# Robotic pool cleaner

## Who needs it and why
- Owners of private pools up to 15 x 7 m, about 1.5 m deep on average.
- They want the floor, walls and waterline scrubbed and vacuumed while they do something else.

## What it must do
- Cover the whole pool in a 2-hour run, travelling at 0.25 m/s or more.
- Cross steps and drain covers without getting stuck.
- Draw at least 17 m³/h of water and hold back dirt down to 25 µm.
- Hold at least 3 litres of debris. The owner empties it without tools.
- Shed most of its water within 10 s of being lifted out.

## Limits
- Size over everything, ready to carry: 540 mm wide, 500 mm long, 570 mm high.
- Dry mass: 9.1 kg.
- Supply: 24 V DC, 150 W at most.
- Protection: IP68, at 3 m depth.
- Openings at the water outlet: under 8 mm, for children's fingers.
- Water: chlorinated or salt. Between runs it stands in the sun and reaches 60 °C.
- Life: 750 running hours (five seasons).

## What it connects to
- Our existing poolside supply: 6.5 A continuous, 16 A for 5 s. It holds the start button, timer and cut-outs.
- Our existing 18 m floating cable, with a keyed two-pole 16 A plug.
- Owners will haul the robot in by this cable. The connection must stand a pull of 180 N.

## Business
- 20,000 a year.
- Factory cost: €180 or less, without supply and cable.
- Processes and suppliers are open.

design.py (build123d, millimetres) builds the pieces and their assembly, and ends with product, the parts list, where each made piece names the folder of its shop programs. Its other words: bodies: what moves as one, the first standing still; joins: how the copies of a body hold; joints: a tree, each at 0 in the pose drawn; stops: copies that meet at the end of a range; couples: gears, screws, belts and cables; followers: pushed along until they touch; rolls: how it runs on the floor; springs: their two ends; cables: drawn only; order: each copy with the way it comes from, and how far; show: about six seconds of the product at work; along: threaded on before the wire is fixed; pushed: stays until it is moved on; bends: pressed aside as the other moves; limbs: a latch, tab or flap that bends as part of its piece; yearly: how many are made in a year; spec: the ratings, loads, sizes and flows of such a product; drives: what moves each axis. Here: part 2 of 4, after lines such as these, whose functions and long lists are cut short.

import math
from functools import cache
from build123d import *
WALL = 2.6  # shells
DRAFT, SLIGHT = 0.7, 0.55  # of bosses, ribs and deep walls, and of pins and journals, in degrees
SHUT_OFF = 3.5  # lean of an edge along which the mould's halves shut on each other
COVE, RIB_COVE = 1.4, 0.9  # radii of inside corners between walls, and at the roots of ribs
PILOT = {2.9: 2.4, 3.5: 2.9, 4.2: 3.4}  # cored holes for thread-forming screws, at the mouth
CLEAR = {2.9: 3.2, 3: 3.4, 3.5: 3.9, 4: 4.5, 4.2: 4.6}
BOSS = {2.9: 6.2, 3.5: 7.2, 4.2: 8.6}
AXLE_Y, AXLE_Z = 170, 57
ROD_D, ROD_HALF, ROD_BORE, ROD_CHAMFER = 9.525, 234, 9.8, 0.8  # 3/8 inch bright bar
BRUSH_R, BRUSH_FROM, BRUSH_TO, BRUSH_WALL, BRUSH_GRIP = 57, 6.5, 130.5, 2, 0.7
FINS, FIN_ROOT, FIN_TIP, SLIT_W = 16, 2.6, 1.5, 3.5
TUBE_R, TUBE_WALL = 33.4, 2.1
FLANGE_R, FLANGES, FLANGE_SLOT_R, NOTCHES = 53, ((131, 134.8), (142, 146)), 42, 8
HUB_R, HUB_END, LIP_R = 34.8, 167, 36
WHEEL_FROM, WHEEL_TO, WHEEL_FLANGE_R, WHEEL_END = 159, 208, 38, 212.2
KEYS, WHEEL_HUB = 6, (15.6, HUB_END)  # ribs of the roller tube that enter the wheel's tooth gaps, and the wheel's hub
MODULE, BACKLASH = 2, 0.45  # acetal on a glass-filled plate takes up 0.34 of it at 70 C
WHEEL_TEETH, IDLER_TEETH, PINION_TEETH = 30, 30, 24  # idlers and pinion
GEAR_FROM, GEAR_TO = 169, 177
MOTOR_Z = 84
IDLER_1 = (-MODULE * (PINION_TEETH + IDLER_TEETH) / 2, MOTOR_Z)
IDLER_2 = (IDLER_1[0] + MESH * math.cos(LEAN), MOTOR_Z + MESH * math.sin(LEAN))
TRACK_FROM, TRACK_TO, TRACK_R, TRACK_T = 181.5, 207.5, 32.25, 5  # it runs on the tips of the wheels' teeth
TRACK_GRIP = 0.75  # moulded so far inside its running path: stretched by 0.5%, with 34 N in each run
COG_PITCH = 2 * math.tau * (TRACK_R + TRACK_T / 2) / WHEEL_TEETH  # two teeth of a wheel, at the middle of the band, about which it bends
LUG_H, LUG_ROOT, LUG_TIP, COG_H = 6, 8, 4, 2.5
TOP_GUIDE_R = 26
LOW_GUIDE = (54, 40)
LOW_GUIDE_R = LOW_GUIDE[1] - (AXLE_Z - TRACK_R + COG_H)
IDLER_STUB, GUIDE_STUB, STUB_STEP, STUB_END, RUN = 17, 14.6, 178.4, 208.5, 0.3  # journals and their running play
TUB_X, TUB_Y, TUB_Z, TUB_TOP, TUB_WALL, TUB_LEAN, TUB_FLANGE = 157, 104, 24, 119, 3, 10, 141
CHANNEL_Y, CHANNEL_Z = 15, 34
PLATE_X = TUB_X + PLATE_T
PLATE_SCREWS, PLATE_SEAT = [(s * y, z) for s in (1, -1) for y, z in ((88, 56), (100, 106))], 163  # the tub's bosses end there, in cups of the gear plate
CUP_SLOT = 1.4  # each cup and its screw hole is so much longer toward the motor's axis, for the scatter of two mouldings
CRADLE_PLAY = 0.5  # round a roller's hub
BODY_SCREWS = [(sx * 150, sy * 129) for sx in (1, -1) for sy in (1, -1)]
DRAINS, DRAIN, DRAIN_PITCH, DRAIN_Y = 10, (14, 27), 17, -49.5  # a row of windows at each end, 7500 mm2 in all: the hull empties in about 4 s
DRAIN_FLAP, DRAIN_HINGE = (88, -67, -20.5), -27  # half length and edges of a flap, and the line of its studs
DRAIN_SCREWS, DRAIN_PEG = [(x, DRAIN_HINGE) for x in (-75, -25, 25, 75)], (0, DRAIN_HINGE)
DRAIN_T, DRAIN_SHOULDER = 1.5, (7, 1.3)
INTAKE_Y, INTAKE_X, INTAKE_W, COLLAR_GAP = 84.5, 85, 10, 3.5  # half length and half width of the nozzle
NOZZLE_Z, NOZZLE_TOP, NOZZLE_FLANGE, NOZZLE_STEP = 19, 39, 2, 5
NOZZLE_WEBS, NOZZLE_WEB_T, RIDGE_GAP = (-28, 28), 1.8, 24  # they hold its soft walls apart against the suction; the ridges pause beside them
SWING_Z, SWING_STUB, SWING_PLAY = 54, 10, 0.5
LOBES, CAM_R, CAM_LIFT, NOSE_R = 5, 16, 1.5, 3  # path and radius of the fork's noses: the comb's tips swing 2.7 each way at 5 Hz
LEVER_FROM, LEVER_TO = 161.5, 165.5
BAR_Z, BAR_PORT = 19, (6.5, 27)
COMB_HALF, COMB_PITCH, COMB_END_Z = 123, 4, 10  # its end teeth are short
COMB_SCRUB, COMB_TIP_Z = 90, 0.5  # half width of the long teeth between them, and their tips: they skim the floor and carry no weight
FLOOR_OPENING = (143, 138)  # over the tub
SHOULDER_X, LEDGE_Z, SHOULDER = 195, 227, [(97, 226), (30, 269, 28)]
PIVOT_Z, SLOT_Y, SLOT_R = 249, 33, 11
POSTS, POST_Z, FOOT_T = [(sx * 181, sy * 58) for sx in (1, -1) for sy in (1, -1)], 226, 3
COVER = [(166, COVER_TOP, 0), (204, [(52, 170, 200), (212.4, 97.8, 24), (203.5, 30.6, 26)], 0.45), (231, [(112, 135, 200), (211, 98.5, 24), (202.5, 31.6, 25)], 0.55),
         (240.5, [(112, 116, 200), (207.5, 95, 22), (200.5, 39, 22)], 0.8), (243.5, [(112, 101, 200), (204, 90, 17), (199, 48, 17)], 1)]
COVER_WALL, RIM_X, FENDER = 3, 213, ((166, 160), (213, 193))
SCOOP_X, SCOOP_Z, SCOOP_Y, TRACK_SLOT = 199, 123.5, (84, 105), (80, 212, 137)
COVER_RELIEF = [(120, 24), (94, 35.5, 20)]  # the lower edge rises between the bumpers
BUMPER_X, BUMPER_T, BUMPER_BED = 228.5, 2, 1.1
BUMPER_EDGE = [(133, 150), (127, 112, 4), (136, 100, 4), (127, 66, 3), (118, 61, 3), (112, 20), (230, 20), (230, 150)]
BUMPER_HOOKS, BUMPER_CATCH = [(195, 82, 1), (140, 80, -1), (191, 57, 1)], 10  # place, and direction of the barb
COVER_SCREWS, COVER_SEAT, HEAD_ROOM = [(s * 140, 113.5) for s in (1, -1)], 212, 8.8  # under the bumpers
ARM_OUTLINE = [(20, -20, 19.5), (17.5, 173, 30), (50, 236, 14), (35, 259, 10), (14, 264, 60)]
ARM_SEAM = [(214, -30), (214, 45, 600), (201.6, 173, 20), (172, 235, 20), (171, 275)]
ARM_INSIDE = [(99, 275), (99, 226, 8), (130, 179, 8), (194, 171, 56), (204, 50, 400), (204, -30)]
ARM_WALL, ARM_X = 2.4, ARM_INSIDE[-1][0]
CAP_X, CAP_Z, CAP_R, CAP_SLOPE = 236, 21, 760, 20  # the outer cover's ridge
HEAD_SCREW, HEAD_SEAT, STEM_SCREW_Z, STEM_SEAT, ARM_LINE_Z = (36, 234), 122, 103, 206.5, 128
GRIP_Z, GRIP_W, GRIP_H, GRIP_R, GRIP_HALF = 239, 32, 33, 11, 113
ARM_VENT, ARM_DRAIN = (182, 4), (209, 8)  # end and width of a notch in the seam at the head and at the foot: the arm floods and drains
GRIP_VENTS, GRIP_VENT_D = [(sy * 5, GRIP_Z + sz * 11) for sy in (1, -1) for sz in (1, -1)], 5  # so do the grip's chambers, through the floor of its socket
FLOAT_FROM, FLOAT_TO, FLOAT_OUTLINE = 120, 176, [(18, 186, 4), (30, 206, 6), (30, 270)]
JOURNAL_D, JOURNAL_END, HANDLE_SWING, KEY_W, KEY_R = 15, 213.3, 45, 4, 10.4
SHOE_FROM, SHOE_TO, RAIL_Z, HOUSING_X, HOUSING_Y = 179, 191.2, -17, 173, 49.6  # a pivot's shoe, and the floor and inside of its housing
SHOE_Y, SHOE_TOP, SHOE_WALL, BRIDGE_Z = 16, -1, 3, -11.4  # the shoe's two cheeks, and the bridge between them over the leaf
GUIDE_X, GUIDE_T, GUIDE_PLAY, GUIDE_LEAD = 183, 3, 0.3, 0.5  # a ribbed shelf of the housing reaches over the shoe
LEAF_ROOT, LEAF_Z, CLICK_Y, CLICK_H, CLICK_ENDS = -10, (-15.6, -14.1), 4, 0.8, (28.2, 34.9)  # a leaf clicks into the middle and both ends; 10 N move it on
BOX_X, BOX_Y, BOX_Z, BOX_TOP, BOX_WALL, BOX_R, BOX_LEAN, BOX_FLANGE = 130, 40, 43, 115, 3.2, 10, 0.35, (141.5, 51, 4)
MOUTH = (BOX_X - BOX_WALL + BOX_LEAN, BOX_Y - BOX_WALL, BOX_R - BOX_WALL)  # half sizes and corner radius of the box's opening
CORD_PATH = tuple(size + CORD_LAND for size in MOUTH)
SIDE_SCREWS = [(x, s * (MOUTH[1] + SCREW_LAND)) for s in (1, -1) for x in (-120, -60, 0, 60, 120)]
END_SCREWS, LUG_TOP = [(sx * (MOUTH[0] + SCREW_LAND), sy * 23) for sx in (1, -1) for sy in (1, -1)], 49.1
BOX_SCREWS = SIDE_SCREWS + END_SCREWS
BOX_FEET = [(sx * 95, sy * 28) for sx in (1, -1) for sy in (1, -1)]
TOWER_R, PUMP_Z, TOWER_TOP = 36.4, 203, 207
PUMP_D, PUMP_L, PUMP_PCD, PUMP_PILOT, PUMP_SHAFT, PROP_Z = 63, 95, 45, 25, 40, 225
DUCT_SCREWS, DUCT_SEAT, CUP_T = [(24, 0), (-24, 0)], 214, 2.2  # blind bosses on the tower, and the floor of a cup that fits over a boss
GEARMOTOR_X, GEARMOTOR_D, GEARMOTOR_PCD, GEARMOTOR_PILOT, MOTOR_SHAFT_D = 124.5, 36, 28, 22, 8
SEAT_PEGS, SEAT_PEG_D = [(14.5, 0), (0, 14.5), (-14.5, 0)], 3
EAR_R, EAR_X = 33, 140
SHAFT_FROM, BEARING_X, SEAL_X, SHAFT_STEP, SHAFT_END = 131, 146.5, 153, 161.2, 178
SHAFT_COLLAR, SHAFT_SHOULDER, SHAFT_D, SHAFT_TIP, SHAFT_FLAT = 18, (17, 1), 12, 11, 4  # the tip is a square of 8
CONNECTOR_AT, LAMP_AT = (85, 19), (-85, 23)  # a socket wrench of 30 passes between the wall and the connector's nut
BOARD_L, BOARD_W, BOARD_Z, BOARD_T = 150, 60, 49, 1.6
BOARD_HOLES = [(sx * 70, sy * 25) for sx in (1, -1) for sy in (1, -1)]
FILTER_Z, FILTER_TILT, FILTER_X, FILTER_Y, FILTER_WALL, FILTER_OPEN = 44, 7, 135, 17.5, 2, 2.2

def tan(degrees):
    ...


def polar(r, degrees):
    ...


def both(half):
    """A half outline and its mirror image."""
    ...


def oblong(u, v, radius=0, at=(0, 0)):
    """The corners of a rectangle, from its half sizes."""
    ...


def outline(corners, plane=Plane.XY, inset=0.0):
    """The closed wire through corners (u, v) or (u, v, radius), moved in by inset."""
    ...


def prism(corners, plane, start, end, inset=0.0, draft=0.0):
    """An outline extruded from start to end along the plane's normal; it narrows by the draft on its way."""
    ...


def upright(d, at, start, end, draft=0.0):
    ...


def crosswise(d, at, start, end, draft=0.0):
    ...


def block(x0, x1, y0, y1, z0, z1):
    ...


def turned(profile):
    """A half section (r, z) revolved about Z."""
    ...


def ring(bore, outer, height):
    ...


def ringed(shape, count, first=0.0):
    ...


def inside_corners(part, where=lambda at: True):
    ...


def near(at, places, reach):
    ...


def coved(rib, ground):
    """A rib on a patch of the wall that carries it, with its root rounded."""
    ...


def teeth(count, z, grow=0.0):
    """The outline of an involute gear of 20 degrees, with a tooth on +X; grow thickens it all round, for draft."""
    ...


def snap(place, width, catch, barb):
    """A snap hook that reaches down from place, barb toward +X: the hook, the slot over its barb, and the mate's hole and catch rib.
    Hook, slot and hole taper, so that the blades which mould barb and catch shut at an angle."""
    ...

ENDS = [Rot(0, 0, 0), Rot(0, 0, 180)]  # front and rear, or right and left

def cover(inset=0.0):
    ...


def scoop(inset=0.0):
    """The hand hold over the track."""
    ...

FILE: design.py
def cover_trim(shift=0.0):
    """All that lies inboard of the cover's rim."""
    (x0, y0), (x1, y1) = FENDER
    corners = [end * prism([(x0 - 20 + shift, y0 - 14), (x1 + shift, y1), (x1 + shift, 300), (x0 - 20, 300)], Plane.XY, 0, 200) for end in (Location(), Location((0, 0, 200), (180, 0, 0)))]
    return block(100, RIM_X + shift, -300, 300, 0, 100).fuse(*corners)


def cover_relief(inset=0.0):
    """A notch behind it ends the lower wall bluntly."""
    relief = prism(both([(COVER_RELIEF[0][0], 10), *COVER_RELIEF]), Plane.YZ, 200, 250, inset - 1.7, SHUT_OFF)
    return relief + prism(oblong(101, 15, 2, (0, 25)), Plane.YZ, 200, 231.5 - inset, inset, SHUT_OFF)


def bumper_plan(end, inset=0.0, draft=0.0):
    return prism([(end * y, *rest) for y, *rest in BUMPER_EDGE], Plane.YZ, BUMPER_X + inset, 260, inset, draft)


def bumper_snaps(end):
    face = COVER[-1][0] + BUMPER_T - BUMPER_BED
    return [snap(Location(Plane(origin=(face, end * y, z), x_dir=(0, -end * way, 0), z_dir=(1, 0, 0))), 8, BUMPER_CATCH, 0.8) for y, z, way in BUMPER_HOOKS]


STUBS, DOWEL_D, DOWEL_TIP = [(s * y, z) for s in (1, -1) for y, z in ((IDLER_1[0], MOTOR_Z), LOW_GUIDE)], 9.1, STUB_END - 10


def cover_wells(inset=0.0):
    """Room for the heads of the screws into the gear plate and the roller rods."""
    seats = [(at, COVER_SEAT) for at in COVER_SCREWS] + [((s * AXLE_Y, AXLE_Z), ROD_HALF) for s in (1, -1)]
    return [crosswise(HEAD_ROOM + 2 * inset, at, x + COVER_WALL - inset, 250, -DRAFT) for at, x in seats]


def make_side_cover():
    inside = COVER_WALL / 2 + 0.5
    with BuildPart() as body:
        add(cover() - scoop())
        add(cover(COVER_WALL) - scoop(COVER_WALL), mode=Mode.SUBTRACT)
        add([cover_trim(), cover_relief()], mode=Mode.SUBTRACT)
        add(prism(oblong(TRACK_SLOT[0], 15, 5, (0, TRACK_SLOT[2] - 15)), Plane.YZ, 180, TRACK_SLOT[1], draft=1), mode=Mode.SUBTRACT)
        fillet(inside_corners(body.part, lambda at: abs(at.Y) < SCOOP_Y[0] - 10 and at.Z > SCOOP_Z - 2 * COVER_WALL and (at.X < SCOOP_X - 1 or at.Z < SCOOP_Z - COVER_WALL)), COVE)
        add([bumper_plan(end, -0.3) - cover(BUMPER_BED) for end in (1, -1)], mode=Mode.SUBTRACT)
        for end in (1, -1):  # sockets of the roller rods
            add(crosswise(15, (end * AXLE_Y, AXLE_Z), WHEEL_END + 0.8, 245, -DRAFT) & cover(inside))
            add(crosswise(ROD_D + 0.2, (end * AXLE_Y, AXLE_Z), ROD_HALF, WHEEL_END, -SLIGHT), mode=Mode.SUBTRACT)
            add(crosswise(CLEAR[4], (end * AXLE_Y, AXLE_Z), ROD_HALF - 1, 245), mode=Mode.SUBTRACT)
            add([rib & cover(inside) for _, _, _, rib in bumper_snaps(end)])
            add([hole for _, _, hole, _ in bumper_snaps(end)], mode=Mode.SUBTRACT)
        for at in STUBS:  # dowels that enter the gear plate's stubs; their ribs keep the guide rollers on
            add([crosswise(DOWEL_D, at, DOWEL_TIP + 2, 245, -DRAFT) & cover(inside), crosswise(DOWEL_D, at, DOWEL_TIP + 2, DOWEL_TIP, 18)])
            add(prism(oblong(10, 0.7, at=at), Plane.YZ, STUB_END + 0.05, 245, draft=-0.6) & cover(inside))
            add(crosswise(DOWEL_D - 3.1, at, DOWEL_TIP, 245, SLIGHT) & cover(COVER_WALL), mode=Mode.SUBTRACT)
        add([crosswise(HEAD_ROOM + 4, at, COVER_SEAT, 245, -DRAFT) & cover(inside) for at in COVER_SCREWS])
        add(cover_wells() + [crosswise(CLEAR[4.2], at, COVER_SEAT - 1, 220) for at in COVER_SCREWS], mode=Mode.SUBTRACT)
    return body.part


def bumper(end):
    with BuildPart() as body:
        add(cover(BUMPER_BED - BUMPER_T) & bumper_plan(end, draft=DRAFT))
        add(cover(BUMPER_BED - 0.05), mode=Mode.SUBTRACT)
        add([hook & cover() for hook, _, _, _ in bumper_snaps(end)])
        add([slot for _, slot, _, _ in bumper_snaps(end)], mode=Mode.SUBTRACT)
    return body.part


@cache
def make_bumper_a():
    """Front right and rear left."""
    return bumper(-1)


def make_bumper_b():
    """Rear right and front left."""
    with BuildPart() as body:
        mirror(make_bumper_a(), about=Plane.XZ)
    return body.part


# ---- Handle, drawn on the right and about its pivot

def outboard(shift=0.0):
    """All that lies beyond the seam between an arm and its cover."""
    return prism([*[(x + shift, *rest) for x, *rest in ARM_SEAM], (270, 275), (270, -30)], Plane.XZ, -80, 80)


def grip_section(grow=0.0):
    return oblong(GRIP_W / 2 + grow, GRIP_H / 2 + grow, GRIP_R + grow, (0, GRIP_Z))


def border(faces):
    return [e for f in faces for e in f.edges() if sum(e in g.edges() for g in faces) == 1]


@cache
def arm(inset=0.0):
    with BuildPart() as body:
        add(prism(both(ARM_OUTLINE), Plane.YZ, 225, 90, inset - 0.3, 0.6))
        add(prism([*ARM_INSIDE, (240, -30), (240, 275)], Plane.XZ, -80, 80, inset), mode=Mode.INTERSECT)
        fillet(border([f for f in body.faces() if f.normal_at().X < -0.05]), 4.5 - inset)
    return body.part.solid()


def grip_socket(inset=0.0):
    return prism(grip_section(), Plane.YZ, GRIP_HALF + inset, 85, -inset - 0.05, -0.6)


def seam_notch(end, width, seam_end, inset=0.0):
    """Through the wall at the head or the foot of the seam; its sides lean, so that the mould's halves shut on them."""
    seam_x, z = seam_end
    mouth = seam_x + math.copysign(1, seam_x - end)
    flare = width / 2 + abs(end - mouth) * tan(SHUT_OFF)
    return prism([(mouth, -flare), (end, -width / 2, COVE), (end, width / 2, COVE), (mouth, flare)], Plane.XY, z - math.copysign(15, z), z + math.copysign(20, z), inset)


def make_handle_arm():
    with BuildPart() as body:
        add(arm())
        add(arm(ARM_WALL), mode=Mode.SUBTRACT)
        add(outboard(), mode=Mode.SUBTRACT)
        add(block(190, 200, -30, 30, ARM_LINE_Z - 0.4, ARM_LINE_Z + 0.4) - arm(0.4), mode=Mode.SUBTRACT)  # a fine line across the inner face
        add(grip_socket(ARM_WALL) & arm(ARM_WALL / 2))
        add(Solid.make_loft([outline(grip_section(grow), Plane.YZ.offset(x)) for x, grow in ((93, 1.6), (111, 5.8))], ruled=True) - arm(ARM_WALL / 2))
        add([grip_socket(), crosswise(CLEAR[4.2], (0, GRIP_Z), 105, 120)], mode=Mode.SUBTRACT)
        for s in (1, -1):
            at = (s * HEAD_SCREW[0], HEAD_SCREW[1])
            add(crosswise(BOSS[3.5], at, HEAD_SEAT, 100.5, -DRAFT))
            add(crosswise(PILOT[3.5], at, HEAD_SEAT, 102, SLIGHT), mode=Mode.SUBTRACT)
        add(crosswise(12.4, (0, STEM_SCREW_Z), STEM_SEAT + 2.4, 195, -DRAFT) & arm(ARM_WALL / 2))
        add([crosswise(8, (0, STEM_SCREW_Z), STEM_SEAT, 195, -1), crosswise(CLEAR[3.5], (0, STEM_SCREW_Z), 200, 215)], mode=Mode.SUBTRACT)
        add(crosswise(2 * KEY_R + 5, (0, 0), JOURNAL_END - 0.3, ARM_X + 1, -DRAFT))  # bearing on the pivot
        fillet(inside_corners(body.part, lambda at: at.Z < 2 * KEY_R or abs(at.Z - STEM_SCREW_Z - 6.2) < 0.5 or abs(at.X - ARM_INSIDE[0][0] - ARM_WALL) < 0.1), RIB_COVE)
        add(crosswise(JOURNAL_D + RUN, (0, 0), 200, 220), mode=Mode.SUBTRACT)
        cos, sin = polar(1, HANDLE_SWING)
        notch = prism(both([(r * sin + KEY_W / 2 * cos, r * cos - KEY_W / 2 * sin) for r in (4, 20)]), Plane.YZ, 200, 220) & crosswise(2 * KEY_R + RUN, (0, 0), ARM_X - 1, 220, -SLIGHT)
        add([notch, notch.rotate(Axis.X, 180)], mode=Mode.SUBTRACT)  # the pivot's two keys swing in these notches
        add([seam_notch(*ARM_DRAIN, ARM_SEAM[0]), *[crosswise(GRIP_VENT_D, at, 105, 120) for at in GRIP_VENTS]], mode=Mode.SUBTRACT)
    return body.part


@cache
def cap(inset=0.0):
    """The white outer cover as one solid."""
    axis = Axis((CAP_X - CAP_R, 0, CAP_Z), (0, 1, 0))
    eaves = CAP_X - 60 * tan(CAP_SLOPE)
    section = outline([(120, -60), (eaves, -60), (CAP_X, 0, 20), (eaves, 60), (120, 60)], Plane.XY.offset(CAP_Z), inset)
    with BuildPart() as body:
        add(prism(both(ARM_OUTLINE), Plane.YZ, 160, 240, inset - 0.2, 0.6))
        add(Solid.revolve(Face(section).rotate(axis, -25), 32, axis), mode=Mode.INTERSECT)
        fillet(border([f for f in body.faces() if f.normal_at().X > 0.5]), 4 - inset)
    return body.part.solid()


def head_bores():
    return [crosswise(8, (s * HEAD_SCREW[0], HEAD_SCREW[1]), HEAD_SEAT + 2.5, 215, -0.6) for s in (1, -1)]


def make_arm_cover():
    with BuildPart() as body:
        add(cap())
        add(cap(ARM_WALL), mode=Mode.SUBTRACT)
        add(outboard(0.1), mode=Mode.INTERSECT)
        add([crosswise(11, (s * HEAD_SCREW[0], HEAD_SCREW[1]), HEAD_SEAT, 215, -0.6) & cap(ARM_WALL / 2).fuse(block(110, 165, -60, 60, 200, 270)) for s in (1, -1)])
        add(head_bores() + [crosswise(CLEAR[3.5], (s * HEAD_SCREW[0], HEAD_SCREW[1]), 110, 130) for s in (1, -1)], mode=Mode.SUBTRACT)
        add(prism(oblong(0.7, 12, at=(0, GRIP_Z)), Plane.YZ, FLOAT_TO + 0.05, 225, draft=-SLIGHT) & cap(ARM_WALL / 2))  # keeps the float in
        add(crosswise(BOSS[3.5], (0, STEM_SCREW_Z), STEM_SEAT + 2.4, 235, -DRAFT) & cap(ARM_WALL / 2))
        add(crosswise(PILOT[3.5], (0, STEM_SCREW_Z), STEM_SEAT + 2.4, 226, SLIGHT), mode=Mode.SUBTRACT)
        add(seam_notch(*ARM_VENT, ARM_SEAM[-1]), mode=Mode.SUBTRACT)
    return body.part


GRIP_WALL, GRIP_WEB, GRIP_PORT = 2.2, 1.8, 7.4


def grip_face():
    with BuildSketch() as section:
        RectangleRounded(GRIP_W, GRIP_H, GRIP_R)
        RectangleRounded(GRIP_W - 2 * GRIP_WALL, GRIP_H - 2 * GRIP_WALL, GRIP_R - GRIP_WALL, mode=Mode.SUBTRACT)
        Rectangle(GRIP_WEB, GRIP_H - 2)
        Circle(GRIP_PORT / 2)
        Circle(PILOT[4.2] / 2, mode=Mode.SUBTRACT)  # screw port
    return section.sketch


def make_grip():
    with BuildPart() as grip:
        extrude(grip_face(), amount=GRIP_HALF, both=True)
    return grip.part


def make_float():
    with BuildPart() as body:
        add(prism(both(FLOAT_OUTLINE), Plane.YZ, FLOAT_TO, FLOAT_FROM, 0, 1))
        add(arm(ARM_WALL + 0.1), mode=Mode.INTERSECT)
    return body.part


PIVOT_BOSS, PIVOT_BOSS_X, PIVOT_BORE = 8.4, 197, 15.4


def make_handle_pivot():
    """It slides in the shoulder's slot, to set the handle diagonally. Behind the wall its shoe runs between the housing's floor and shelf, which hold the handle at its stops."""
    sole, (leaf_low, leaf_top), nose = RAIL_Z + 0.2, LEAF_Z, RAIL_Z - CLICK_H
    inner, back, lip, under = SHOE_Y - SHOE_WALL, SHOE_TO - SHOE_WALL, PIVOT_BORE / 2 + 0.2, SHOE_TOP - SHOE_WALL
    cheek = [(SHOE_Y, sole), (SHOE_Y, SHOE_TOP, RIB_COVE), (lip, SHOE_TOP), (lip, under), (inner, under, COVE), (inner, BRIDGE_Z + SHOE_WALL, COVE)]
    leaf = [(LEAF_ROOT, sole), (LEAF_ROOT, leaf_low), (CLICK_Y - 3, leaf_low), (CLICK_Y - 0.8, nose), (CLICK_Y + 0.8, nose), (CLICK_Y + 3, leaf_low), (CLICK_Y + 3, leaf_top)]
    window = both([(-inner, leaf_top, RIB_COVE), (-inner, BRIDGE_Z, RIB_COVE)])
    with BuildPart() as pivot:
        add(prism([*both(cheek), *leaf, *window, (-LEAF_ROOT, leaf_top), (-LEAF_ROOT, sole)], Plane.YZ, SHOE_TO, SHOE_FROM, draft=SLIGHT))
        add(prism(both([(inner + 1, BRIDGE_Z + 1), (inner + 1, SHOE_TOP - 1), (8, 6)]), Plane.YZ, SHOE_TO, back, draft=SLIGHT))  # a gusset to the collar
        add([crosswise(2 * SLOT_R - 0.4, (0, 0), SHOE_TO, x, DRAFT) for x in (back, ARM_X - 0.3)])
        add(crosswise(JOURNAL_D, (0, 0), ARM_X - 1, JOURNAL_END, SLIGHT))
        add(prism(oblong(KEY_W / 2, KEY_R + 1), Plane.YZ, ARM_X - 1, JOURNAL_END - 0.6, -0.05, SLIGHT) & crosswise(2 * KEY_R, (0, 0), ARM_X - 1, JOURNAL_END, SLIGHT))  # two keys
        add(crosswise(PIVOT_BORE, (0, 0), back, ARM_X - 3.3, DRAFT) - crosswise(PIVOT_BOSS, (0, 0), PIVOT_BOSS_X, 215, -DRAFT), mode=Mode.SUBTRACT)
        add(crosswise(JOURNAL_D - 3.4, (0, 0), JOURNAL_END, ARM_X - 0.8, DRAFT) - crosswise(PIVOT_BOSS, (0, 0), JOURNAL_END, 200, -DRAFT), mode=Mode.SUBTRACT)
        add([prism(oblong(JOURNAL_D / 2 - 1, 0.8), Plane.YZ, ARM_X - 1, JOURNAL_END, draft=SLIGHT).rotate(Axis.X, turn) for turn in (30, 90, 150)])  # ribs in the journal
        add(crosswise(PILOT[4.2], (0, 0), JOURNAL_END, PIVOT_BOSS_X, SLIGHT), mode=Mode.SUBTRACT)
    return pivot.part


KEEL_H, KEEL_CELLS, KEEL_PITCH = 12, 6, 15.8


def housing_cells(low, high):
    """A row of pockets with ribs between them."""
    return [oblong(KEEL_PITCH / 2 - 1, (high - low) / 2, 2.5, (place.position.X, (low + high) / 2)) for place in GridLocations(KEEL_PITCH, 0, KEEL_CELLS, 1).local_locations]

def make_pivot_housing():
    """It shuts the shoulder's slot from inside, guides the pivot's shoe and has the notches for its leaf; its feet are clamped between shell and lower body."""
    wall, front, back, foot, floor = SHOULDER_X - WALL, SHOULDER_X - WALL + 0.6, HOUSING_X - GUIDE_T, POST_Z - PIVOT_Z, RAIL_Z - 3.4
    shelf = SHOE_TOP + GUIDE_PLAY
    channel = both([(HOUSING_Y, RAIL_Z), (HOUSING_Y, shelf, COVE)])
    post_x, post_y = POSTS[0]
    shoulder = both([(SHOULDER[0][0], 200 - PIVOT_Z), *[(y, z - PIVOT_Z, *r) for y, z, *r in SHOULDER]])
    roof = prism(shoulder, Plane.YZ, front, back, WALL + 0.1, SLIGHT)
    lead_in = [(GUIDE_X - GUIDE_LEAD - 2, RAIL_Z - 1), (GUIDE_X - GUIDE_LEAD - 2, shelf - 2), (GUIDE_X, shelf + GUIDE_LEAD)]
    guide = prism([(back, RAIL_Z - 1), *lead_in, (GUIDE_X, 25), (back, 25)], Plane.XZ, -60, 60) & prism(shoulder, Plane.YZ, back, front, WALL + 0.6, SLIGHT)  # the shelf and its ribs
    with BuildPart() as housing:
        add(prism(oblong(HOUSING_Y + 2.4, 25, at=(0, floor + 25)), Plane.YZ, front, back, draft=SLIGHT) & roof)
        add(prism(both([(HOUSING_Y - 1, floor - KEEL_H, 4), (HOUSING_Y - 1, floor + 1)]), Plane.YZ, front, back, draft=SLIGHT))  # a hollow keel under the floor
        add([prism(oblong(9, FOOT_T / 2, at=(s * (post_y - 1), foot + FOOT_T / 2)), Plane.YZ, front, back, -0.08, SLIGHT) for s in (1, -1)])
        add([prism([(s * y, z) for y, z in ((47, floor - 10), (65, foot - 2), (65, foot + 4.5), (51, foot + 14))], Plane.YZ, front, wall - 2.3, draft=1) for s in (1, -1)])  # webs that stiffen the feet
        for corners in (*housing_cells(floor - KEEL_H + 2.4, floor + 0.2), channel, *housing_cells(shelf + GUIDE_T, 25)):
            pocket = prism(corners, Plane.YZ, front, HOUSING_X, draft=SLIGHT)
            add(pocket.fillet(RIB_COVE, pocket.faces().sort_by(Axis.X)[0].edges()), mode=Mode.SUBTRACT)
        add(prism(oblong(HOUSING_Y, 25, at=(0, RAIL_Z + 25)), Plane.YZ, front, HOUSING_X, draft=SLIGHT) - guide, mode=Mode.SUBTRACT)
        for start, end in ((-1.65, 1.65), CLICK_ENDS, [-y for y in CLICK_ENDS[::-1]]):
            notch = [(CLICK_Y + start - 1, RAIL_Z + 1), (CLICK_Y + start + 1, RAIL_Z - 1), (CLICK_Y + end - 1, RAIL_Z - 1), (CLICK_Y + end + 1, RAIL_Z + 1)]
            add(prism(notch, Plane.YZ, front, HOUSING_X, -0.08, SLIGHT), mode=Mode.SUBTRACT)
        add([prism([(post_x + 2.4, s * post_y - 2.3, 2.2), (post_x + 2.4, s * post_y + 2.3, 2.2), (back - 1, s * post_y + 2.7), (back - 1, s * post_y - 2.7)], Plane.XY, foot - 1, foot + 4) for s in (1, -1)], mode=Mode.SUBTRACT)
        add(Pos(0, 0, -PIVOT_Z) * prism(oblong(wall - 0.1, 90), Plane.XY, LEDGE_Z - WALL - 20, 300, -20 * tan(1), 1), mode=Mode.INTERSECT)
    return housing.part


# ---- Rollers, gears and tracks; round pieces lie along their own Z

def make_brush_sleeve():
    """Its fins are slit into flaps; the slits of neighbouring fins are staggered."""
    length, root = BRUSH_TO - BRUSH_FROM, TUBE_R + BRUSH_WALL - 0.5
    fins = []
    for places in ((0.25, 0.5, 0.75), (0.125, 0.375, 0.625, 0.875)):
        with BuildPart() as fin:
            with BuildSketch(Plane.XY.offset(BRUSH_FROM)):
                Polygon((root, -FIN_ROOT / 2), (BRUSH_R, -FIN_TIP / 2), (BRUSH_R, FIN_TIP / 2), (root, FIN_ROOT / 2), align=None)
            extrude(amount=length)
            with Locations(*[(TUBE_R + BRUSH_WALL + 2, 0, BRUSH_FROM + f * length) for f in places]):
                Box(30, 6, SLIT_W, align=(Align.MIN, Align.CENTER, Align.CENTER), mode=Mode.SUBTRACT)
        fins.append(fin.part)
    with BuildPart() as sleeve:
        add(turned([(TUBE_R - BRUSH_GRIP, BRUSH_FROM), (TUBE_R + BRUSH_WALL, BRUSH_FROM), (TUBE_R + BRUSH_WALL, BRUSH_TO), (TUBE_R - BRUSH_GRIP, BRUSH_TO)]))
        with PolarLocations(0, FINS // 2):
            add(fins[0])
        with PolarLocations(0, FINS // 2, 360 / FINS):
            add(fins[1])
    return sleeve.part


TUBE_FROM, TUBE_WEB = 3, (131.6, 134.2)
BUSH_SEAT = TUBE_R - TUBE_WALL


def bush_keys(play=0.0, count=2):
    """Two lugs of the centre bush, and the notches in the roller tube."""
    return ringed(block(-2.5 - play, 2.5 + play, BUSH_SEAT - 1, TUBE_R - 0.3 + 3 * play, TUBE_FROM - 1, TUBE_FROM + 2.8 + play), count)


def flange_slots(grow=0.0):
    return ringed(prism(oblong(1.1, 4.5, at=(FLANGE_SLOT_R, 0)), Plane.XY, FLANGES[1][0] - grow, HUB_END, -grow, -1), 2)


def make_roller_tube():
    (web0, web1), (hub_d, hub0) = TUBE_WEB, WHEEL_HUB
    seat_r, hub_r = MODULE * (WHEEL_TEETH + 2) / 2 + 0.2, hub_d / 2
    thinning = 60 * tan(SLIGHT)
    with BuildPart() as tube:
        add(turned([(BUSH_SEAT + 0.5, TUBE_FROM), (TUBE_R, TUBE_FROM), (TUBE_R, TUBE_WEB[0]), (HUB_R - 0.3, TUBE_WEB[1]), (HUB_R - 0.3, FLANGES[1][0] + 1), (HUB_R, FLANGES[1][1] - 1), (HUB_R, HUB_END - 3.2), (LIP_R, HUB_END - 3), (LIP_R, HUB_END),
                    (seat_r + 0.5, HUB_END), (seat_r, HUB_END - 0.8), (seat_r - 0.35, web1, COVE), (hub_r + 0.6, web1, COVE), (hub_r + 0.2, hub0),
                    (ROD_BORE / 2 + 1, hub0), (ROD_BORE / 2 + 0.5, web1), (ROD_BORE / 2 + 1, web0), (BUSH_SEAT - 1.2, web0, COVE), (BUSH_SEAT, TUBE_FROM + 5), (BUSH_SEAT, TUBE_FROM + 0.8)]).rotate(Axis.Z, 30))
        for z0, z1 in FLANGES:  # they thin to both sides of the mould's parting
            add(prism([(0, z0), (60, z0 + thinning), (60, z1 - thinning), (0, z1), (-60, z1 - thinning), (-60, z0 + thinning)], Plane.YZ, -60, 60) & Pos(0, 0, z0 - 1) * ring(2 * TUBE_R - 1, 2 * FLANGE_R, 7))
        fillet(inside_corners(tube.part, lambda at: at.Z < HUB_END - 10), COVE)
        add(ringed(upright(2.4, (TUBE_R - 0.7, 0), BRUSH_FROM + 2, BRUSH_TO - 2), 4))  # ribs that bite into the sleeve
        add(bush_keys(0.2, NOTCHES) + flange_slots(), mode=Mode.SUBTRACT)
        add([upright(12, polar(21, 60 * k), web0 - 1, web1 + 1) for k in range(6)], mode=Mode.SUBTRACT)  # drain holes
        add(ringed(prism([(33, -1.55), (33, 1.55), (29.4, 0.75), (29.4, -0.75)], Plane.XY, HUB_END - 1, web1 - 0.5, draft=-SLIGHT), KEYS, 360 / KEYS / 2))
    return tube.part


def make_centre_bush():
    """Bears the inner end of a roller half on the rod, and keeps its sleeve on."""
    seat = BUSH_SEAT - 0.3
    with BuildPart() as bush:
        add(turned([(ROD_BORE / 2, 0.2), (7.3, 0.2), (7.5, 1), (TUBE_R + 1.4, 1), (TUBE_R + 1.4, TUBE_FROM), (seat, TUBE_FROM), (seat, TUBE_FROM + 4.2), (seat - 0.5, TUBE_FROM + 5), (seat - 1.9, TUBE_FROM + 5),
                    (seat - 2, TUBE_FROM), (7.5, TUBE_FROM), (7.3, 16), (ROD_BORE / 2 + 0.5, 16), (ROD_BORE / 2 + 0.16, 15.4)]))
        add(bush_keys())
        with BuildSketch():  # drain windows
            with PolarLocations(21.5, 6):
                RectangleRounded(11, 13, 1.5)
        extrude(amount=5, mode=Mode.SUBTRACT)
    return bush.part


WHEEL_WEB = (186, 188.6)


def make_track_wheel():
    """One set of teeth is the spline in the roller tube, the gear ring and the track's sprocket."""
    rim_r, (web0, web1), (hub_d, hub0) = 25.2, WHEEL_WEB, WHEEL_HUB
    with BuildPart() as wheel:
        add(Solid.make_loft([teeth(WHEEL_TEETH, z, (z - GEAR_FROM) * tan(SLIGHT)) for z in (WHEEL_FROM, WHEEL_TO)], ruled=True))
        add(turned([(20, WHEEL_TO), (WHEEL_FLANGE_R - 0.05, WHEEL_TO), (WHEEL_FLANGE_R, WHEEL_TO + 3), (20, WHEEL_TO + 3)]))
        add(upright(2 * rim_r + 0.6, (0, 0), web0, WHEEL_FROM - 1, -DRAFT), mode=Mode.SUBTRACT)
        add(upright(2 * rim_r + 0.6, (0, 0), web1, WHEEL_END, -DRAFT), mode=Mode.SUBTRACT)
        add([turned([(0, hub0), (hub_d / 2 - 0.5, hub0), (hub_d / 2, hub0 + 0.8), (hub_d / 2 + 0.2, web0), (0, web0)]), upright(hub_d, (0, 0), web1, WHEEL_END, DRAFT)])
        fillet(inside_corners(wheel.part, lambda at: math.hypot(at.X, at.Y) < rim_r + 1), COVE)
        add(ringed(prism(oblong(9.8, 0.9, at=(16.5, 0)), Plane.XY, web1, WHEEL_TO, draft=DRAFT), 6, 180 / WHEEL_TEETH))
        add(turned([(0, hub0), (ROD_BORE / 2 + 0.6, hub0), (ROD_BORE / 2 + 0.18, hub0 + 0.8), (ROD_BORE / 2, web0), (ROD_BORE / 2 + 0.24, WHEEL_END), (0, WHEEL_END)]), mode=Mode.SUBTRACT)
    return wheel.part


M4_HOLE = ((4, 10), (3.3, 13))  # thread and tapping drill, with their depths


def make_roller_rod():
    with BuildPart() as rod:
        Cylinder(ROD_D / 2, 2 * ROD_HALF)
        chamfer(rod.edges().filter_by(GeomType.CIRCLE), ROD_CHAMFER)
        add([upright(d, (0, 0), s * ROD_HALF, s * (ROD_HALF - depth)) for s in (1, -1) for d, depth in M4_HOLE], mode=Mode.SUBTRACT)
    return rod.part


SEAT_L = 7.5


def shaft_section(radius, flat, flats):
    """A round with flats, the first toward +X."""
    with BuildSketch() as section:
        Circle(radius)
        with PolarLocations(flat + radius, flats):
            Rectangle(2 * radius, 2 * radius, mode=Mode.SUBTRACT)
    return section.sketch


def keyed_bore(radius, flat, flats, mouth, floor):
    """A bore with flats: it narrows from its mouth to a straight seat."""
    seat = floor - SEAT_L
    ease = (seat - mouth) * tan(DRAFT)
    with BuildPart() as bore:
        loft([Pos(0, 0, mouth) * shaft_section(radius + ease, flat + ease, flats), Pos(0, 0, seat) * shaft_section(radius, flat, flats)], ruled=True)
        extrude(Pos(0, 0, seat) * shaft_section(radius, flat, flats), amount=SEAT_L)
    return bore.part


def cam_outline(z, inset=0.0):
    """With an odd number of lobes it is equally wide all round, and so drives the fork both ways."""
    points = []
    for k in range(12 * LOBES):
        phase = math.radians(30 * k)
        angle, r = CAM_TURN + 30 * k / LOBES, CAM_R + CAM_LIFT * math.cos(phase)
        lean = math.degrees(math.atan2(CAM_LIFT * LOBES * math.sin(phase), r))
        points.append(Vector(*polar(r, angle), z) - Vector(*polar(NOSE_R + inset, angle + lean)))
    return Wire([Edge.make_spline(points, periodic=True)])


def make_pinion():
    """With the cam that shakes the comb. The square bears over 15 mm, with 11 MPa at the rated torque and 17 at the peak.."""
    web = GEAR_FROM + 3
    with BuildPart() as pinion:
        extrude(Face(teeth(PINION_TEETH, GEAR_FROM)), amount=GEAR_TO - GEAR_FROM)
        add(upright(38, (0, 0), web, GEAR_TO + 1, -1), mode=Mode.SUBTRACT)
        add([upright(16, (0, 0), web, SHAFT_END + 0.2, 1), Solid.make_loft([cam_outline(SHAFT_STEP, 0.09), cam_outline(GEAR_FROM)], ruled=True)])
        add(ringed(prism(oblong(6.2, 1, at=(13.5, 0)), Plane.XY, web, GEAR_TO, draft=1), 6))
        add(upright(19.3, (0, 0), SHAFT_STEP, GEAR_FROM, SLIGHT) - upright(15.8, (0, 0), SHAFT_STEP, GEAR_FROM, -SLIGHT), mode=Mode.SUBTRACT)
        add(ringed(upright(4, (10.2, 0), SHAFT_STEP, GEAR_FROM, 1), LOBES, CAM_TURN), mode=Mode.SUBTRACT)
        square = lambda z, ease: Pos(0, 0, z) * shaft_section(SHAFT_TIP / 2 + 0.1 + ease, SHAFT_FLAT + 0.03 + ease, 4)
        loft([square(SHAFT_STEP, 0.3), square(SHAFT_STEP + 1, 0), square(SHAFT_END - 0.8, 0), square(SHAFT_END + 0.2, 0.3)], ruled=True, mode=Mode.SUBTRACT)
    return pinion.part


def make_idler():
    web = (GEAR_FROM + 2.7, GEAR_TO - 2.7)
    bore = IDLER_STUB + RUN
    with BuildPart() as idler:
        extrude(Face(teeth(IDLER_TEETH, GEAR_FROM)), amount=GEAR_TO - GEAR_FROM)
        add([upright(50, (0, 0), web[0], GEAR_FROM - 1, -1), upright(50, (0, 0), web[1], GEAR_TO + 1, -1)], mode=Mode.SUBTRACT)
        add([upright(bore + 5, (0, 0), web[0], PLATE_X + 0.25, DRAFT), upright(bore + 5, (0, 0), web[1], STUB_STEP - 0.25, DRAFT)])
        fillet(inside_corners(idler.part, lambda at: math.hypot(at.X, at.Y) < 26), COVE)
        add([upright(bore, (0, 0), PLATE_X, STUB_STEP, SLIGHT), upright(bore + 2 * RIB_COVE, (0, 0), PLATE_X, PLATE_X + 2, 45)], mode=Mode.SUBTRACT)
    return idler.part


def guide_bore():
    return upright(GUIDE_STUB + RUN, (0, 0), STUB_STEP, STUB_END, SLIGHT)


GUIDE_FROM, GUIDE_TO = STUB_STEP + 0.2, STUB_END - 0.2


def make_top_roller():
    """Carries the track's upper run."""
    with BuildPart() as roller:
        add(turned([(0, GUIDE_FROM), (TOP_GUIDE_R + 5, GUIDE_FROM), (TOP_GUIDE_R + 4.9, GUIDE_FROM + 2.4), (TOP_GUIDE_R, GUIDE_FROM + 2.4), (TOP_GUIDE_R - 0.28, GUIDE_TO), (TOP_GUIDE_R - 2.1, GUIDE_TO),
                    (TOP_GUIDE_R - 2.4, GUIDE_FROM + 2.4), (9.8, GUIDE_FROM + 2.4), (9.5, GUIDE_TO), (0, GUIDE_TO)]))
        add(ringed(prism(oblong(7.6, 0.9, at=(16.8, 0)), Plane.XY, GUIDE_FROM + 2, GUIDE_TO - 4, draft=0.6), 6))
        fillet(inside_corners(roller.part, lambda at: math.hypot(at.X, at.Y) > TOP_GUIDE_R - 1), COVE)
        fillet(inside_corners(roller.part, lambda at: at.Z < GUIDE_TO - 5), RIB_COVE)
        add(guide_bore(), mode=Mode.SUBTRACT)
    return roller.part


def make_guide_roller():
    """Bears on the track's lower run."""
    with BuildPart() as roller:
        add(turned([(0, GUIDE_FROM), (9.2, GUIDE_FROM), (9.5, GUIDE_FROM + 12), (LOW_GUIDE_R - 0.2, GUIDE_FROM + 12), (LOW_GUIDE_R, GUIDE_TO), (LOW_GUIDE_R - 1.7, GUIDE_TO), (LOW_GUIDE_R - 1.9, GUIDE_FROM + 14.2), (9.1, GUIDE_FROM + 14.2), (8.9, GUIDE_TO), (0, GUIDE_TO)]))
        add(guide_bore(), mode=Mode.SUBTRACT)
    return roller.part


def track_path(out=0.0):
    """The track's inner face as it runs, from the front end of its lower run toward the rear."""
    rounds = [((AXLE_Y, AXLE_Z), TRACK_R + out), ((-IDLER_1[0], MOTOR_Z), TOP_GUIDE_R + COG_H + out)]
    (a, ra), (b, rb) = rounds
    leave = math.degrees(math.atan2(b[1] - a[1], b[0] - a[0]) - math.acos((ra - rb) / math.dist(a, b)))
    on = lambda k, angle, s: (s * (rounds[k][0][0] + polar(rounds[k][1], angle)[0]), rounds[k][0][1] + polar(rounds[k][1], angle)[1])
    arc = lambda k, start, end, s: Edge.make_three_point_arc(on(k, start, s), on(k, (start + end) / 2, s), on(k, end, s))
    return Wire([Edge.make_line(on(0, -90, -1), on(0, -90, 1)), arc(0, -90, leave, 1), Edge.make_line(on(0, leave, 1), on(1, leave, 1)), arc(1, leave, 90, 1),
                 Edge.make_line(on(1, 90, 1), on(1, 90, -1)), arc(1, 90, leave, -1), Edge.make_line(on(1, leave, -1), on(0, leave, -1)), arc(0, leave, -90, -1)])


LUGS = round(track_path(TRACK_T / 2).length / COG_PITCH)  # the running path is 62 pitches long
TRACK_MIDDLE = TRACK_T / 2 - TRACK_GRIP


def make_track():
    """Drawn in (y, z) and at its free length: lugs outside and cogs inside, evenly spaced along the middle of the band.
    In TPU of 95 Shore A it pulls 160 N before the cogs jump; a brush slips on the pool at 40 N."""
    path, half = track_path(TRACK_MIDDLE), TRACK_T / 2
    places = [(path.position_at(f), path.tangent_at(f)) for k in range(LUGS) for f in [(k / LUGS + AXLE_Y / path.length) % 1]]
    shape = lambda corners, at, way: Face(outline(corners, Plane(origin=at, x_dir=way, z_dir=(0, 0, 1))))
    lug = both([(LUG_ROOT / 2 + 0.3, 0.6 - half), (LUG_TIP / 2, -half - LUG_H, 1.2)])
    cog = both([(1.7, half - 0.5), (0.8, half + COG_H)])
    with BuildPart() as track:
        with BuildSketch(Plane.XY.offset(TRACK_FROM)):
            add(Face(track_path(TRACK_MIDDLE + half), [track_path(TRACK_MIDDLE - half)]))
            add([shape(corners, *place) for place in places for corners in (lug, cog)])
        extrude(amount=TRACK_TO - TRACK_FROM)
    return track.part


# ---- Chassis

def tub_y(z):
    return TUB_Y + (z - TUB_Z) * tan(TUB_LEAN)


def channel(inset=0.0):
    return prism(both([(CHANNEL_Y + 1, 10), (CHANNEL_Y, CHANNEL_Z, 3)]), Plane.YZ, -200, 200, -inset)


def tub(inset=0.0):
    """The tub as one solid, with the comb's channel under its floor."""
    low, high = TUB_Z + inset, TUB_TOP + inset
    lean = 0.6 * bool(inset)
    level = lambda z, x: outline(oblong(x, tub_y(z) - inset, 6 - inset), Plane.XY.offset(z))
    with BuildPart() as body:
        add(Solid.make_loft([level(low, TUB_X - inset - lean), level(high, TUB_X - inset + lean * 0.75)], ruled=True))
        add(channel(inset), mode=Mode.SUBTRACT)
        fillet(body.edges().group_by(Axis.Z)[0], COVE + TUB_WALL - inset)
    return body.part.solid()


FILTER_PLACE = Location((0, -INTAKE_Y, FILTER_Z), (FILTER_TILT, 0, 0))
SIDE_OPENING = both([(72, 33, 4), (76, 130)])  # the motor unit drops in here; a gear plate closes it


def make_tub():
    floor = TUB_Z + TUB_WALL
    with BuildPart() as intake:  # collar that seats a filter
        room = oblong(INTAKE_X + COLLAR_GAP, INTAKE_W + COLLAR_GAP, 5, (0, -INTAKE_Y))
        collar = prism(room, Plane.XY, floor - 1, 50, -2.4, DRAFT) - prism(room, Plane.XY, floor - 1, 50, 0, -DRAFT)
        add(coved(collar, prism(room, Plane.XY, floor - 1, floor, -3.6)))
        add(FILTER_PLACE * block(-200, 200, -50, 50, -50, 0), mode=Mode.INTERSECT)
    with BuildPart() as body:
        add(tub())
        add(prism(oblong(TUB_X - 0.5, TUB_FLANGE, 6), Plane.XY, TUB_TOP - TUB_WALL, TUB_TOP))
        fillet(inside_corners(body.part, lambda at: abs(at.X) < 1 and at.Z > TUB_TOP - 2 * TUB_WALL), COVE)
        for x, s, _ in oblong(138.5, 1):  # ribs under the flange, one at each corner
            rib = prism([(s * (tub_y(z) + out), z) for z, out in ((30, -1), (70, 1), (TUB_TOP - 1, 12), (TUB_TOP - 1, -1))], Plane.YZ, x - 2, x + 2) & prism(oblong(0.6, 200, at=(x, 0)), Plane.XY, 28, TUB_TOP, draft=-SLIGHT)
            add([rib, coved(rib & block(x - 2, x + 2, -200, 200, 72, TUB_TOP - 1.5), tub() & block(x - 4, x + 4, s * TUB_Y, s * 200, 68, TUB_TOP))])
        add(tub(TUB_WALL), mode=Mode.SUBTRACT)
        add([prism(SIDE_OPENING, Plane.YZ, s * 150, s * 160) - channel(TUB_WALL) for s in (1, -1)], mode=Mode.SUBTRACT)
        add([end * intake.part for end in ENDS])
        add([end * prism(oblong(INTAKE_X, INTAKE_W, 4, (0, -INTAKE_Y)), Plane.XY, TUB_Z - 1, floor + 0.5) for end in ENDS], mode=Mode.SUBTRACT)
        windows = [place * prism(oblong(DRAIN[0] / 2, DRAIN[1] / 2, 2, (0, DRAIN_Y)), Plane.XY, TUB_Z, floor, draft=1) for place in GridLocations(DRAIN_PITCH, 0, DRAINS, 1).local_locations]
        for end in ENDS:  # drain windows, and the studs of their flap
            add([end * window for window in windows], mode=Mode.SUBTRACT)
            add([end * upright(BOSS[3.5], at, floor + 6, floor - 1, -DRAFT) for at in DRAIN_SCREWS])
            add([end * upright(DRAIN_SHOULDER[0], at, TUB_Z, TUB_Z - DRAIN_SHOULDER[1]) for at in (*DRAIN_SCREWS, DRAIN_PEG)])
            add([end * upright(PILOT[3.5], at, TUB_Z - 2, floor + 7) for at in DRAIN_SCREWS], mode=Mode.SUBTRACT)
        fillet(inside_corners(body.part, lambda at: abs(at.Z - floor) < 0.1 and abs(abs(at.Y) + DRAIN_HINGE) < 5), RIB_COVE)
        add([upright(BOSS[4.2] + 5, at, floor, floor + 2, 2) - upright(BOSS[4.2] + 0.3, at, floor, floor + 2, -15) for at in BOX_FEET])  # sockets of the motor unit's feet
        lip = prism(oblong(*FLOOR_OPENING, 8), Plane.XY, TUB_TOP, TUB_TOP + 4, 0.2, 6) - prism(oblong(*FLOOR_OPENING, 8), Plane.XY, TUB_TOP, TUB_TOP + 4, 2.4, -1)
        add(lip - block(-160, 160, -tub_y(TUB_TOP), tub_y(TUB_TOP), 100, 130))  # enters the lower body's floor
        add([end * crosswise(BOSS[3.5], at, PLATE_SEAT, TUB_X, -DRAFT) for end in ENDS for at in PLATE_SCREWS])  # they locate a gear plate
        add([upright(CLEAR[4.2], at, TUB_Z - 1, floor + 1) for at in BOX_FEET] + [upright(CLEAR[4.2], at, TUB_TOP - 4, TUB_TOP) for at in BODY_SCREWS], mode=Mode.SUBTRACT)
        add([end * crosswise(PILOT[3.5], at, PLATE_SEAT, TUB_X - 5, SLIGHT) for end in ENDS for at in PLATE_SCREWS], mode=Mode.SUBTRACT)
    return body.part


PLATE_OUTLINE = both([(CHANNEL_Y, CHANNEL_Z, 3), (CHANNEL_Y + 1, TUB_Z, 2), (148, TUB_Z, 3), (151, 40), (174, 86), (174, 99, 4), (147, 108, 8), (147, TUB_TOP - 0.2, 4)])
IDLER_PINS = [(s * IDLER_2[0], IDLER_2[1]) for s in (1, -1)]
NOSE_D = 28.4  # of the seal housing


def stub_bores():
    return [*[crosswise(DOWEL_D + 1.5, at, TUB_X, STUB_END, 0.6) for at in STUBS], *[crosswise(5.4, at, TUB_X, COVER_SEAT - 17, 0.6) for at in COVER_SCREWS],
            *[crosswise(12, at, TUB_X, STUB_STEP - 3, DRAFT) - crosswise(BOSS[3.5], at, PLATE_X + 4, 180, -DRAFT) for at in IDLER_PINS]]


def cup_slot(d, at, start, end, draft=0.0):
    """Round a boss of the tub, and longer toward the motor's axis: the seal housing's nose centres the plate, and the slots keep it from turning."""
    across = Plane(origin=(0, *at), x_dir=(0, at[0], at[1] - MOTOR_Z), z_dir=(1, 0, 0))
    return prism(oblong((d + CUP_SLOT) / 2, d / 2, d / 2 - 0.2), across, start, end, draft=draft)


def make_gear_plate():
    """Drawn on the right. While the chassis lies on its back, a cradle at each end carries a roller, and the track draws it in."""
    with BuildPart() as plate:
        add(prism(PLATE_OUTLINE, Plane.YZ, TUB_X, PLATE_X))
        add([crosswise(2 * (HUB_R + CRADLE_PLAY), (s * AXLE_Y, AXLE_Z), TUB_X, PLATE_X) for s in (1, -1)], mode=Mode.SUBTRACT)
        add([crosswise(IDLER_STUB, at, PLATE_X, STUB_STEP, SLIGHT) for at in STUBS + IDLER_PINS])
        fillet(inside_corners(plate.part, lambda at: abs(at.X - PLATE_X) < 0.1), RIB_COVE)
        add([crosswise(GUIDE_STUB, at, STUB_STEP, STUB_END, SLIGHT) for at in STUBS])
        add([cup_slot(BOSS[3.5] + 4.8, at, PLATE_X, PLATE_SEAT + CUP_T, DRAFT) for at in PLATE_SCREWS])
        add([crosswise(SWING_STUB + 4, (0, SWING_Z), PLATE_X, LEVER_FROM - SWING_PLAY), crosswise(SWING_STUB, (0, SWING_Z), PLATE_X, LEVER_TO + SWING_PLAY, SLIGHT)])
        add([crosswise(BOSS[4.2], at, COVER_SEAT, PLATE_X, -SLIGHT) for at in COVER_SCREWS])
        add(stub_bores() + [crosswise(PILOT[4.2], at, COVER_SEAT, COVER_SEAT - 18, SLIGHT) for at in COVER_SCREWS], mode=Mode.SUBTRACT)
        add([cup_slot(BOSS[3.5] + 0.3, at, PLATE_SEAT, TUB_X, -2) + cup_slot(CLEAR[3.5], at, PLATE_SEAT, GEAR_FROM) for at in PLATE_SCREWS], mode=Mode.SUBTRACT)
        add([crosswise(PILOT[3.5], at, STUB_STEP, PLATE_X, SLIGHT) for at in IDLER_PINS] + [crosswise(PILOT[3.5], (0, SWING_Z), LEVER_TO + 1, TUB_X, SLIGHT)], mode=Mode.SUBTRACT)
        add(crosswise(NOSE_D + 0.3, (0, MOTOR_Z), TUB_X - 1, PLATE_X + 1), mode=Mode.SUBTRACT)
    return plate.part


def make_nozzle():
    """Soft and tight in the floor's slot."""
    tube = oblong(INTAKE_X, INTAKE_W, 4)
    wall = prism(tube, Plane.XY, NOZZLE_Z, NOZZLE_TOP, -0.2)
    with BuildPart() as nozzle:
        add(wall)
        add([Solid.make_loft([outline(tube, Plane.XY.offset(TUB_Z - 1 + k * NOZZLE_STEP + z), -out) for z, out in ((-1.2, 0), (0, 0.9), (1.2, 0))], ruled=True) for k in range(3)])
        add([prism(oblong(RIDGE_GAP / 2, 2 * INTAKE_W, at=(x, 0)), Plane.XY, NOZZLE_Z, NOZZLE_TOP) - wall for x in NOZZLE_WEBS], mode=Mode.SUBTRACT)
        add(prism(tube, Plane.XY, NOZZLE_TOP - NOZZLE_FLANGE, NOZZLE_TOP, RIB_COVE - COLLAR_GAP))
        add(prism(tube, Plane.XY, NOZZLE_Z, NOZZLE_TOP, 2.4, -1), mode=Mode.SUBTRACT)
        add([prism(oblong(NOZZLE_WEB_T / 2, INTAKE_W - 1, at=(x, 0)), Plane.XY, NOZZLE_Z, NOZZLE_TOP, draft=1) for x in NOZZLE_WEBS])
    return nozzle.part


def make_drain_flap():
    """Drawn at the front. Suction shuts it, and it hangs open when the robot is lifted out."""
    half, free, fixed = DRAIN_FLAP
    with BuildPart() as flap:
        with BuildSketch():
            with Locations((0, (free + fixed) / 2)):
                RectangleRounded(2 * half, fixed - free, 3)
            with Locations(*DRAIN_SCREWS, DRAIN_PEG):
                Circle(DRAIN_SHOULDER[0] / 2 + 0.1, mode=Mode.SUBTRACT)
        extrude(amount=DRAIN_T)
    return flap.part


# ---- Vibrating brush

def swing_arm(fork):
    """Hangs the comb's bar from a gear plate."""
    nose = CAM_R + RUN / 2
    prong = [(11, SWING_Z - 4, 8), (nose + 8, MOTOR_Z - 15, 12), (nose + 7, MOTOR_Z + NOSE_R - 0.3, 3), (nose, MOTOR_Z + NOSE_R - 0.3), (nose, MOTOR_Z - nose, nose - 0.5)]
    half = [(11, BAR_Z, 3), *(prong if fork else [(11, 34, 8), (9.5, SWING_Z + 9.5, 9)])]
    with BuildPart() as lever:
        add(prism(both(half), Plane.YZ, LEVER_FROM, LEVER_TO, draft=0.6))
        if fork:
            add([crosswise(2 * NOSE_R, (s * nose, MOTOR_Z), LEVER_FROM, LEVER_TO, 0.6) for s in (1, -1)])
        add(crosswise(SWING_STUB + RUN, (0, SWING_Z), LEVER_FROM, LEVER_TO, SLIGHT), mode=Mode.SUBTRACT)
        add([crosswise(CLEAR[3.5], (s * BAR_PORT[0], BAR_PORT[1]), LEVER_FROM, LEVER_TO) for s in (1, -1)], mode=Mode.SUBTRACT)
    return lever.part


def make_brush_lever():
    return swing_arm(True)


def make_brush_link():
    return swing_arm(False)


def bar_face():
    """A T-slot for the comb and two open screw ports."""
    y, z = BAR_PORT
    with BuildSketch() as section:
        with Locations((0, BAR_Z + 3.6)):
            RectangleRounded(13, 7.2, 1)
        with Locations((y, z), (-y, z)):
            Circle(3.5)
            Circle(PILOT[3.5] / 2, mode=Mode.SUBTRACT)
        with Locations((y, z + 2.5), (-y, z + 2.5)):
            Rectangle(1.4, 5, mode=Mode.SUBTRACT)
        with Locations((0, BAR_Z + 3.4)):
            Rectangle(7.4, 2.8, mode=Mode.SUBTRACT)
        with Locations((0, BAR_Z)):
            Rectangle(3.4, 5, mode=Mode.SUBTRACT)
    return section.sketch


def make_brush_bar():
    with BuildPart() as bar:
        extrude(bar_face(), amount=LEVER_FROM, both=True)
    return bar.part


def make_comb():
    length = LEVER_FROM - 0.1
    with BuildPart() as comb:
        add(prism(both([(1.6, BAR_Z - 1), (1.6, BAR_Z + 2.05), (3.6, BAR_Z + 2.05), (3.6, BAR_Z + 4.75)]), Plane.YZ, -length, length))
        with BuildSketch(Plane.XZ):
            for half, tip in ((COMB_HALF, COMB_END_Z), (COMB_SCRUB, COMB_TIP_Z)):
                with Locations((0, (tip + BAR_Z) / 2)):
                    with GridLocations(COMB_PITCH, 0, int(2 * half / COMB_PITCH) + 1, 1):
                        Rectangle(COMB_PITCH - 1.8, BAR_Z - tip)
        extrude(amount=1.6, both=True)
    return comb.part


# ---- Motor unit

def box(inset=0.0):
    """The motor box as one solid: a trough for the gear motors and a tower for the pump motor."""
    low = BOX_Z - bool(inset)
    lean = BOX_LEAN * bool(inset)
    level = lambda z, x: outline(oblong(x, BOX_Y - inset - (z - BOX_Z) * tan(DRAFT), BOX_R - inset), Plane.XY.offset(z))
    trough = Solid.make_loft([level(low, BOX_X - inset + lean), level(BOX_TOP - inset, BOX_X - inset - lean)], ruled=True)
    tower = upright(2 * (TOWER_R - inset), (0, 0), BOX_TOP - 5, TOWER_TOP - inset * (TOWER_TOP - PUMP_Z) / BOX_WALL, SLIGHT)
    with BuildPart() as body:
        add([trough, tower])
        fillet(body.faces().filter_by(Plane.XY).sort_by(Axis.Z)[1].outer_wire().edges() if inset else inside_corners(body.part), COVE)
    return body.part.solid()


def bolt_circle(pcd, first=45):
    return [polar(pcd / 2, first + 90 * k) for k in range(4)]


def on_motor(points):
    return [(y, MOTOR_Z + z) for y, z in points]


def motor_holes():
    return [crosswise(GEARMOTOR_PILOT + 0.1, (0, MOTOR_Z), 120, 135), *[crosswise(CLEAR[3], at, 120, 135) for at in on_motor(bolt_circle(GEARMOTOR_PCD))]]


def make_motor_adapter():
    """Centres a gear motor, and squares it to the box's drafted end wall."""
    with BuildPart() as adapter:
        add(crosswise(GEARMOTOR_D, (0, MOTOR_Z), GEARMOTOR_X, BOX_X) & box(BOX_WALL))
        add([crosswise(SEAT_PEG_D, at, GEARMOTOR_X + 1, BOX_X - 0.8) for at in on_motor(SEAT_PEGS)])
        add(motor_holes(), mode=Mode.SUBTRACT)
    return adapter.part


def end_lug(x, y):
    """Takes a screw at the box's end; it is drawn along X with the end wall."""
    side, half = math.copysign(1, x), BOSS[4.2] / 2
    return prism([(side * (BOX_X - 1), y - half - 0.15), (x + side * half, y - half, half - 0.1), (x + side * half, y + half, half - 0.1), (side * (BOX_X - 1), y + half + 0.15)], Plane.XY, BOX_Z + 2, LUG_TOP)

def make_motor_box():
    ears = on_motor(bolt_circle(2 * EAR_R))  # of a seal housing
    end_holes = [*motor_holes(), *[crosswise(SEAT_PEG_D + 0.1, at, 120, 135) for at in on_motor(SEAT_PEGS)], *[crosswise(PILOT[3.5], at, EAR_X, BOX_X - 1, SLIGHT) for at in ears]]
    with BuildPart() as body:
        add(box())
        add(prism(oblong(*BOX_FLANGE[:2], 6), Plane.XY, BOX_Z, BOX_Z + BOX_FLANGE[2], draft=1))
        fillet(inside_corners(body.part), COVE)
        add(box(BOX_WALL), mode=Mode.SUBTRACT)
        add([end * crosswise(BOSS[3.5] + 0.2, at, BOX_X - 1, EAR_X, DRAFT) for end in ENDS for at in ears])
        add([end * hole for end in ENDS for hole in end_holes], mode=Mode.SUBTRACT)
        add([upright(BOSS[4.2], at, BOX_Z + 2, BOX_Z + 15, DRAFT) for at in SIDE_SCREWS])
        fillet(inside_corners(body.part, lambda at: near(at, SIDE_SCREWS, 4.5)), RIB_COVE)
        fillet(inside_corners(body.part, lambda at: abs(at.Z - PUMP_Z) < 0.1), 0.6)  # the pump motor leaves no more room
        add([end_lug(*at) for at in END_SCREWS])
        add([upright(PILOT[4.2], at, BOX_Z, top, SLIGHT) for screws, top in ((SIDE_SCREWS, BOX_Z + 15), (END_SCREWS, LUG_TOP)) for at in screws], mode=Mode.SUBTRACT)
        add(upright(28.6, (0, 0), TOWER_TOP - 1, TOWER_TOP + 7.3, DRAFT))  # seat of the pump shaft's seal
        add(turned([(0, PUMP_Z - 1), (PUMP_PILOT / 2 + 0.05, PUMP_Z - 1), (PUMP_PILOT / 2 + 0.05, PUMP_Z + 2.2), (5, PUMP_Z + 2.2), (5, TOWER_TOP), (11, TOWER_TOP), (11, TOWER_TOP + 6.8), (11.5, TOWER_TOP + 8), (0, TOWER_TOP + 8)]), mode=Mode.SUBTRACT)
        add([upright(CLEAR[4], at, PUMP_Z - 1, TOWER_TOP) for at in bolt_circle(PUMP_PCD)], mode=Mode.SUBTRACT)  # each under a bonded seal
        add([upright(BOSS[3.5], at, DUCT_SEAT, TOWER_TOP - 1, -DRAFT) for at in DUCT_SCREWS])
        add([upright(PILOT[3.5], at, DUCT_SEAT, PUMP_Z + 2.5, SLIGHT) for at in DUCT_SCREWS], mode=Mode.SUBTRACT)
        add([upright(16.2, CONNECTOR_AT, BOX_TOP - 5, BOX_TOP + 1), upright(12.2, LAMP_AT, BOX_TOP - 5, BOX_TOP + 1)], mode=Mode.SUBTRACT)
    return body.part


LID_T, RIM_T, GROOVE, SPIGOT, SACHET_AT = 4, 5, (3.9, 2.35), (2.6, 5), (-102, 0)  # of the box's cover


def make_box_cover():
    """A thick rim holds the gasket, squeezed by 22%, and a spigot enters the box with 0.15 of play."""
    low, floor = BOX_Z - LID_T, TUB_Z + TUB_WALL
    with BuildPart() as body:
        add(prism(oblong(*BOX_FLANGE[:2], 6), Plane.XY, BOX_Z, BOX_Z - RIM_T, draft=1))
        add(prism(oblong(*MOUTH), Plane.XY, low, BOX_Z - RIM_T, SPIGOT[0], -45), mode=Mode.SUBTRACT)
        add(prism(oblong(*MOUTH), Plane.XY, BOX_Z, BOX_Z + SPIGOT[1], 0.15, 5) - prism(oblong(*MOUTH), Plane.XY, BOX_Z, BOX_Z + SPIGOT[1], 0.15 + SPIGOT[0], -1))
        add(prism(oblong(*CORD_PATH), Plane.XY, BOX_Z - GROOVE[1], BOX_Z + 1, -GROOVE[0] / 2) - prism(oblong(*CORD_PATH), Plane.XY, low, BOX_Z + 2, GROOVE[0] / 2), mode=Mode.SUBTRACT)
        add([upright(CLEAR[4.2], at, BOX_Z - RIM_T, BOX_Z + 1) for at in BOX_SCREWS], mode=Mode.SUBTRACT)
        add([upright(BOSS[4.2], at, floor, low + 1, -DRAFT) for at in BOX_FEET])
        add([upright(PILOT[4.2], at, floor, low + 1.5, SLIGHT) for at in BOX_FEET], mode=Mode.SUBTRACT)
        add([upright(BOSS[2.9], at, BOARD_Z, BOX_Z - 1, -DRAFT) for at in BOARD_HOLES])
        add([upright(PILOT[2.9], at, BOARD_Z, low + 1.6, SLIGHT) for at in BOARD_HOLES], mode=Mode.SUBTRACT)
        pocket = oblong(17.7, 15, 3, SACHET_AT)  # grips the desiccant
        add(prism(pocket, Plane.XY, BOX_Z, BOX_Z + 8, -2, DRAFT) - prism(pocket, Plane.XY, BOX_Z, BOX_Z + 8, 0, -DRAFT))
    return body.part


HOUSING_RING = (42, 2.5)
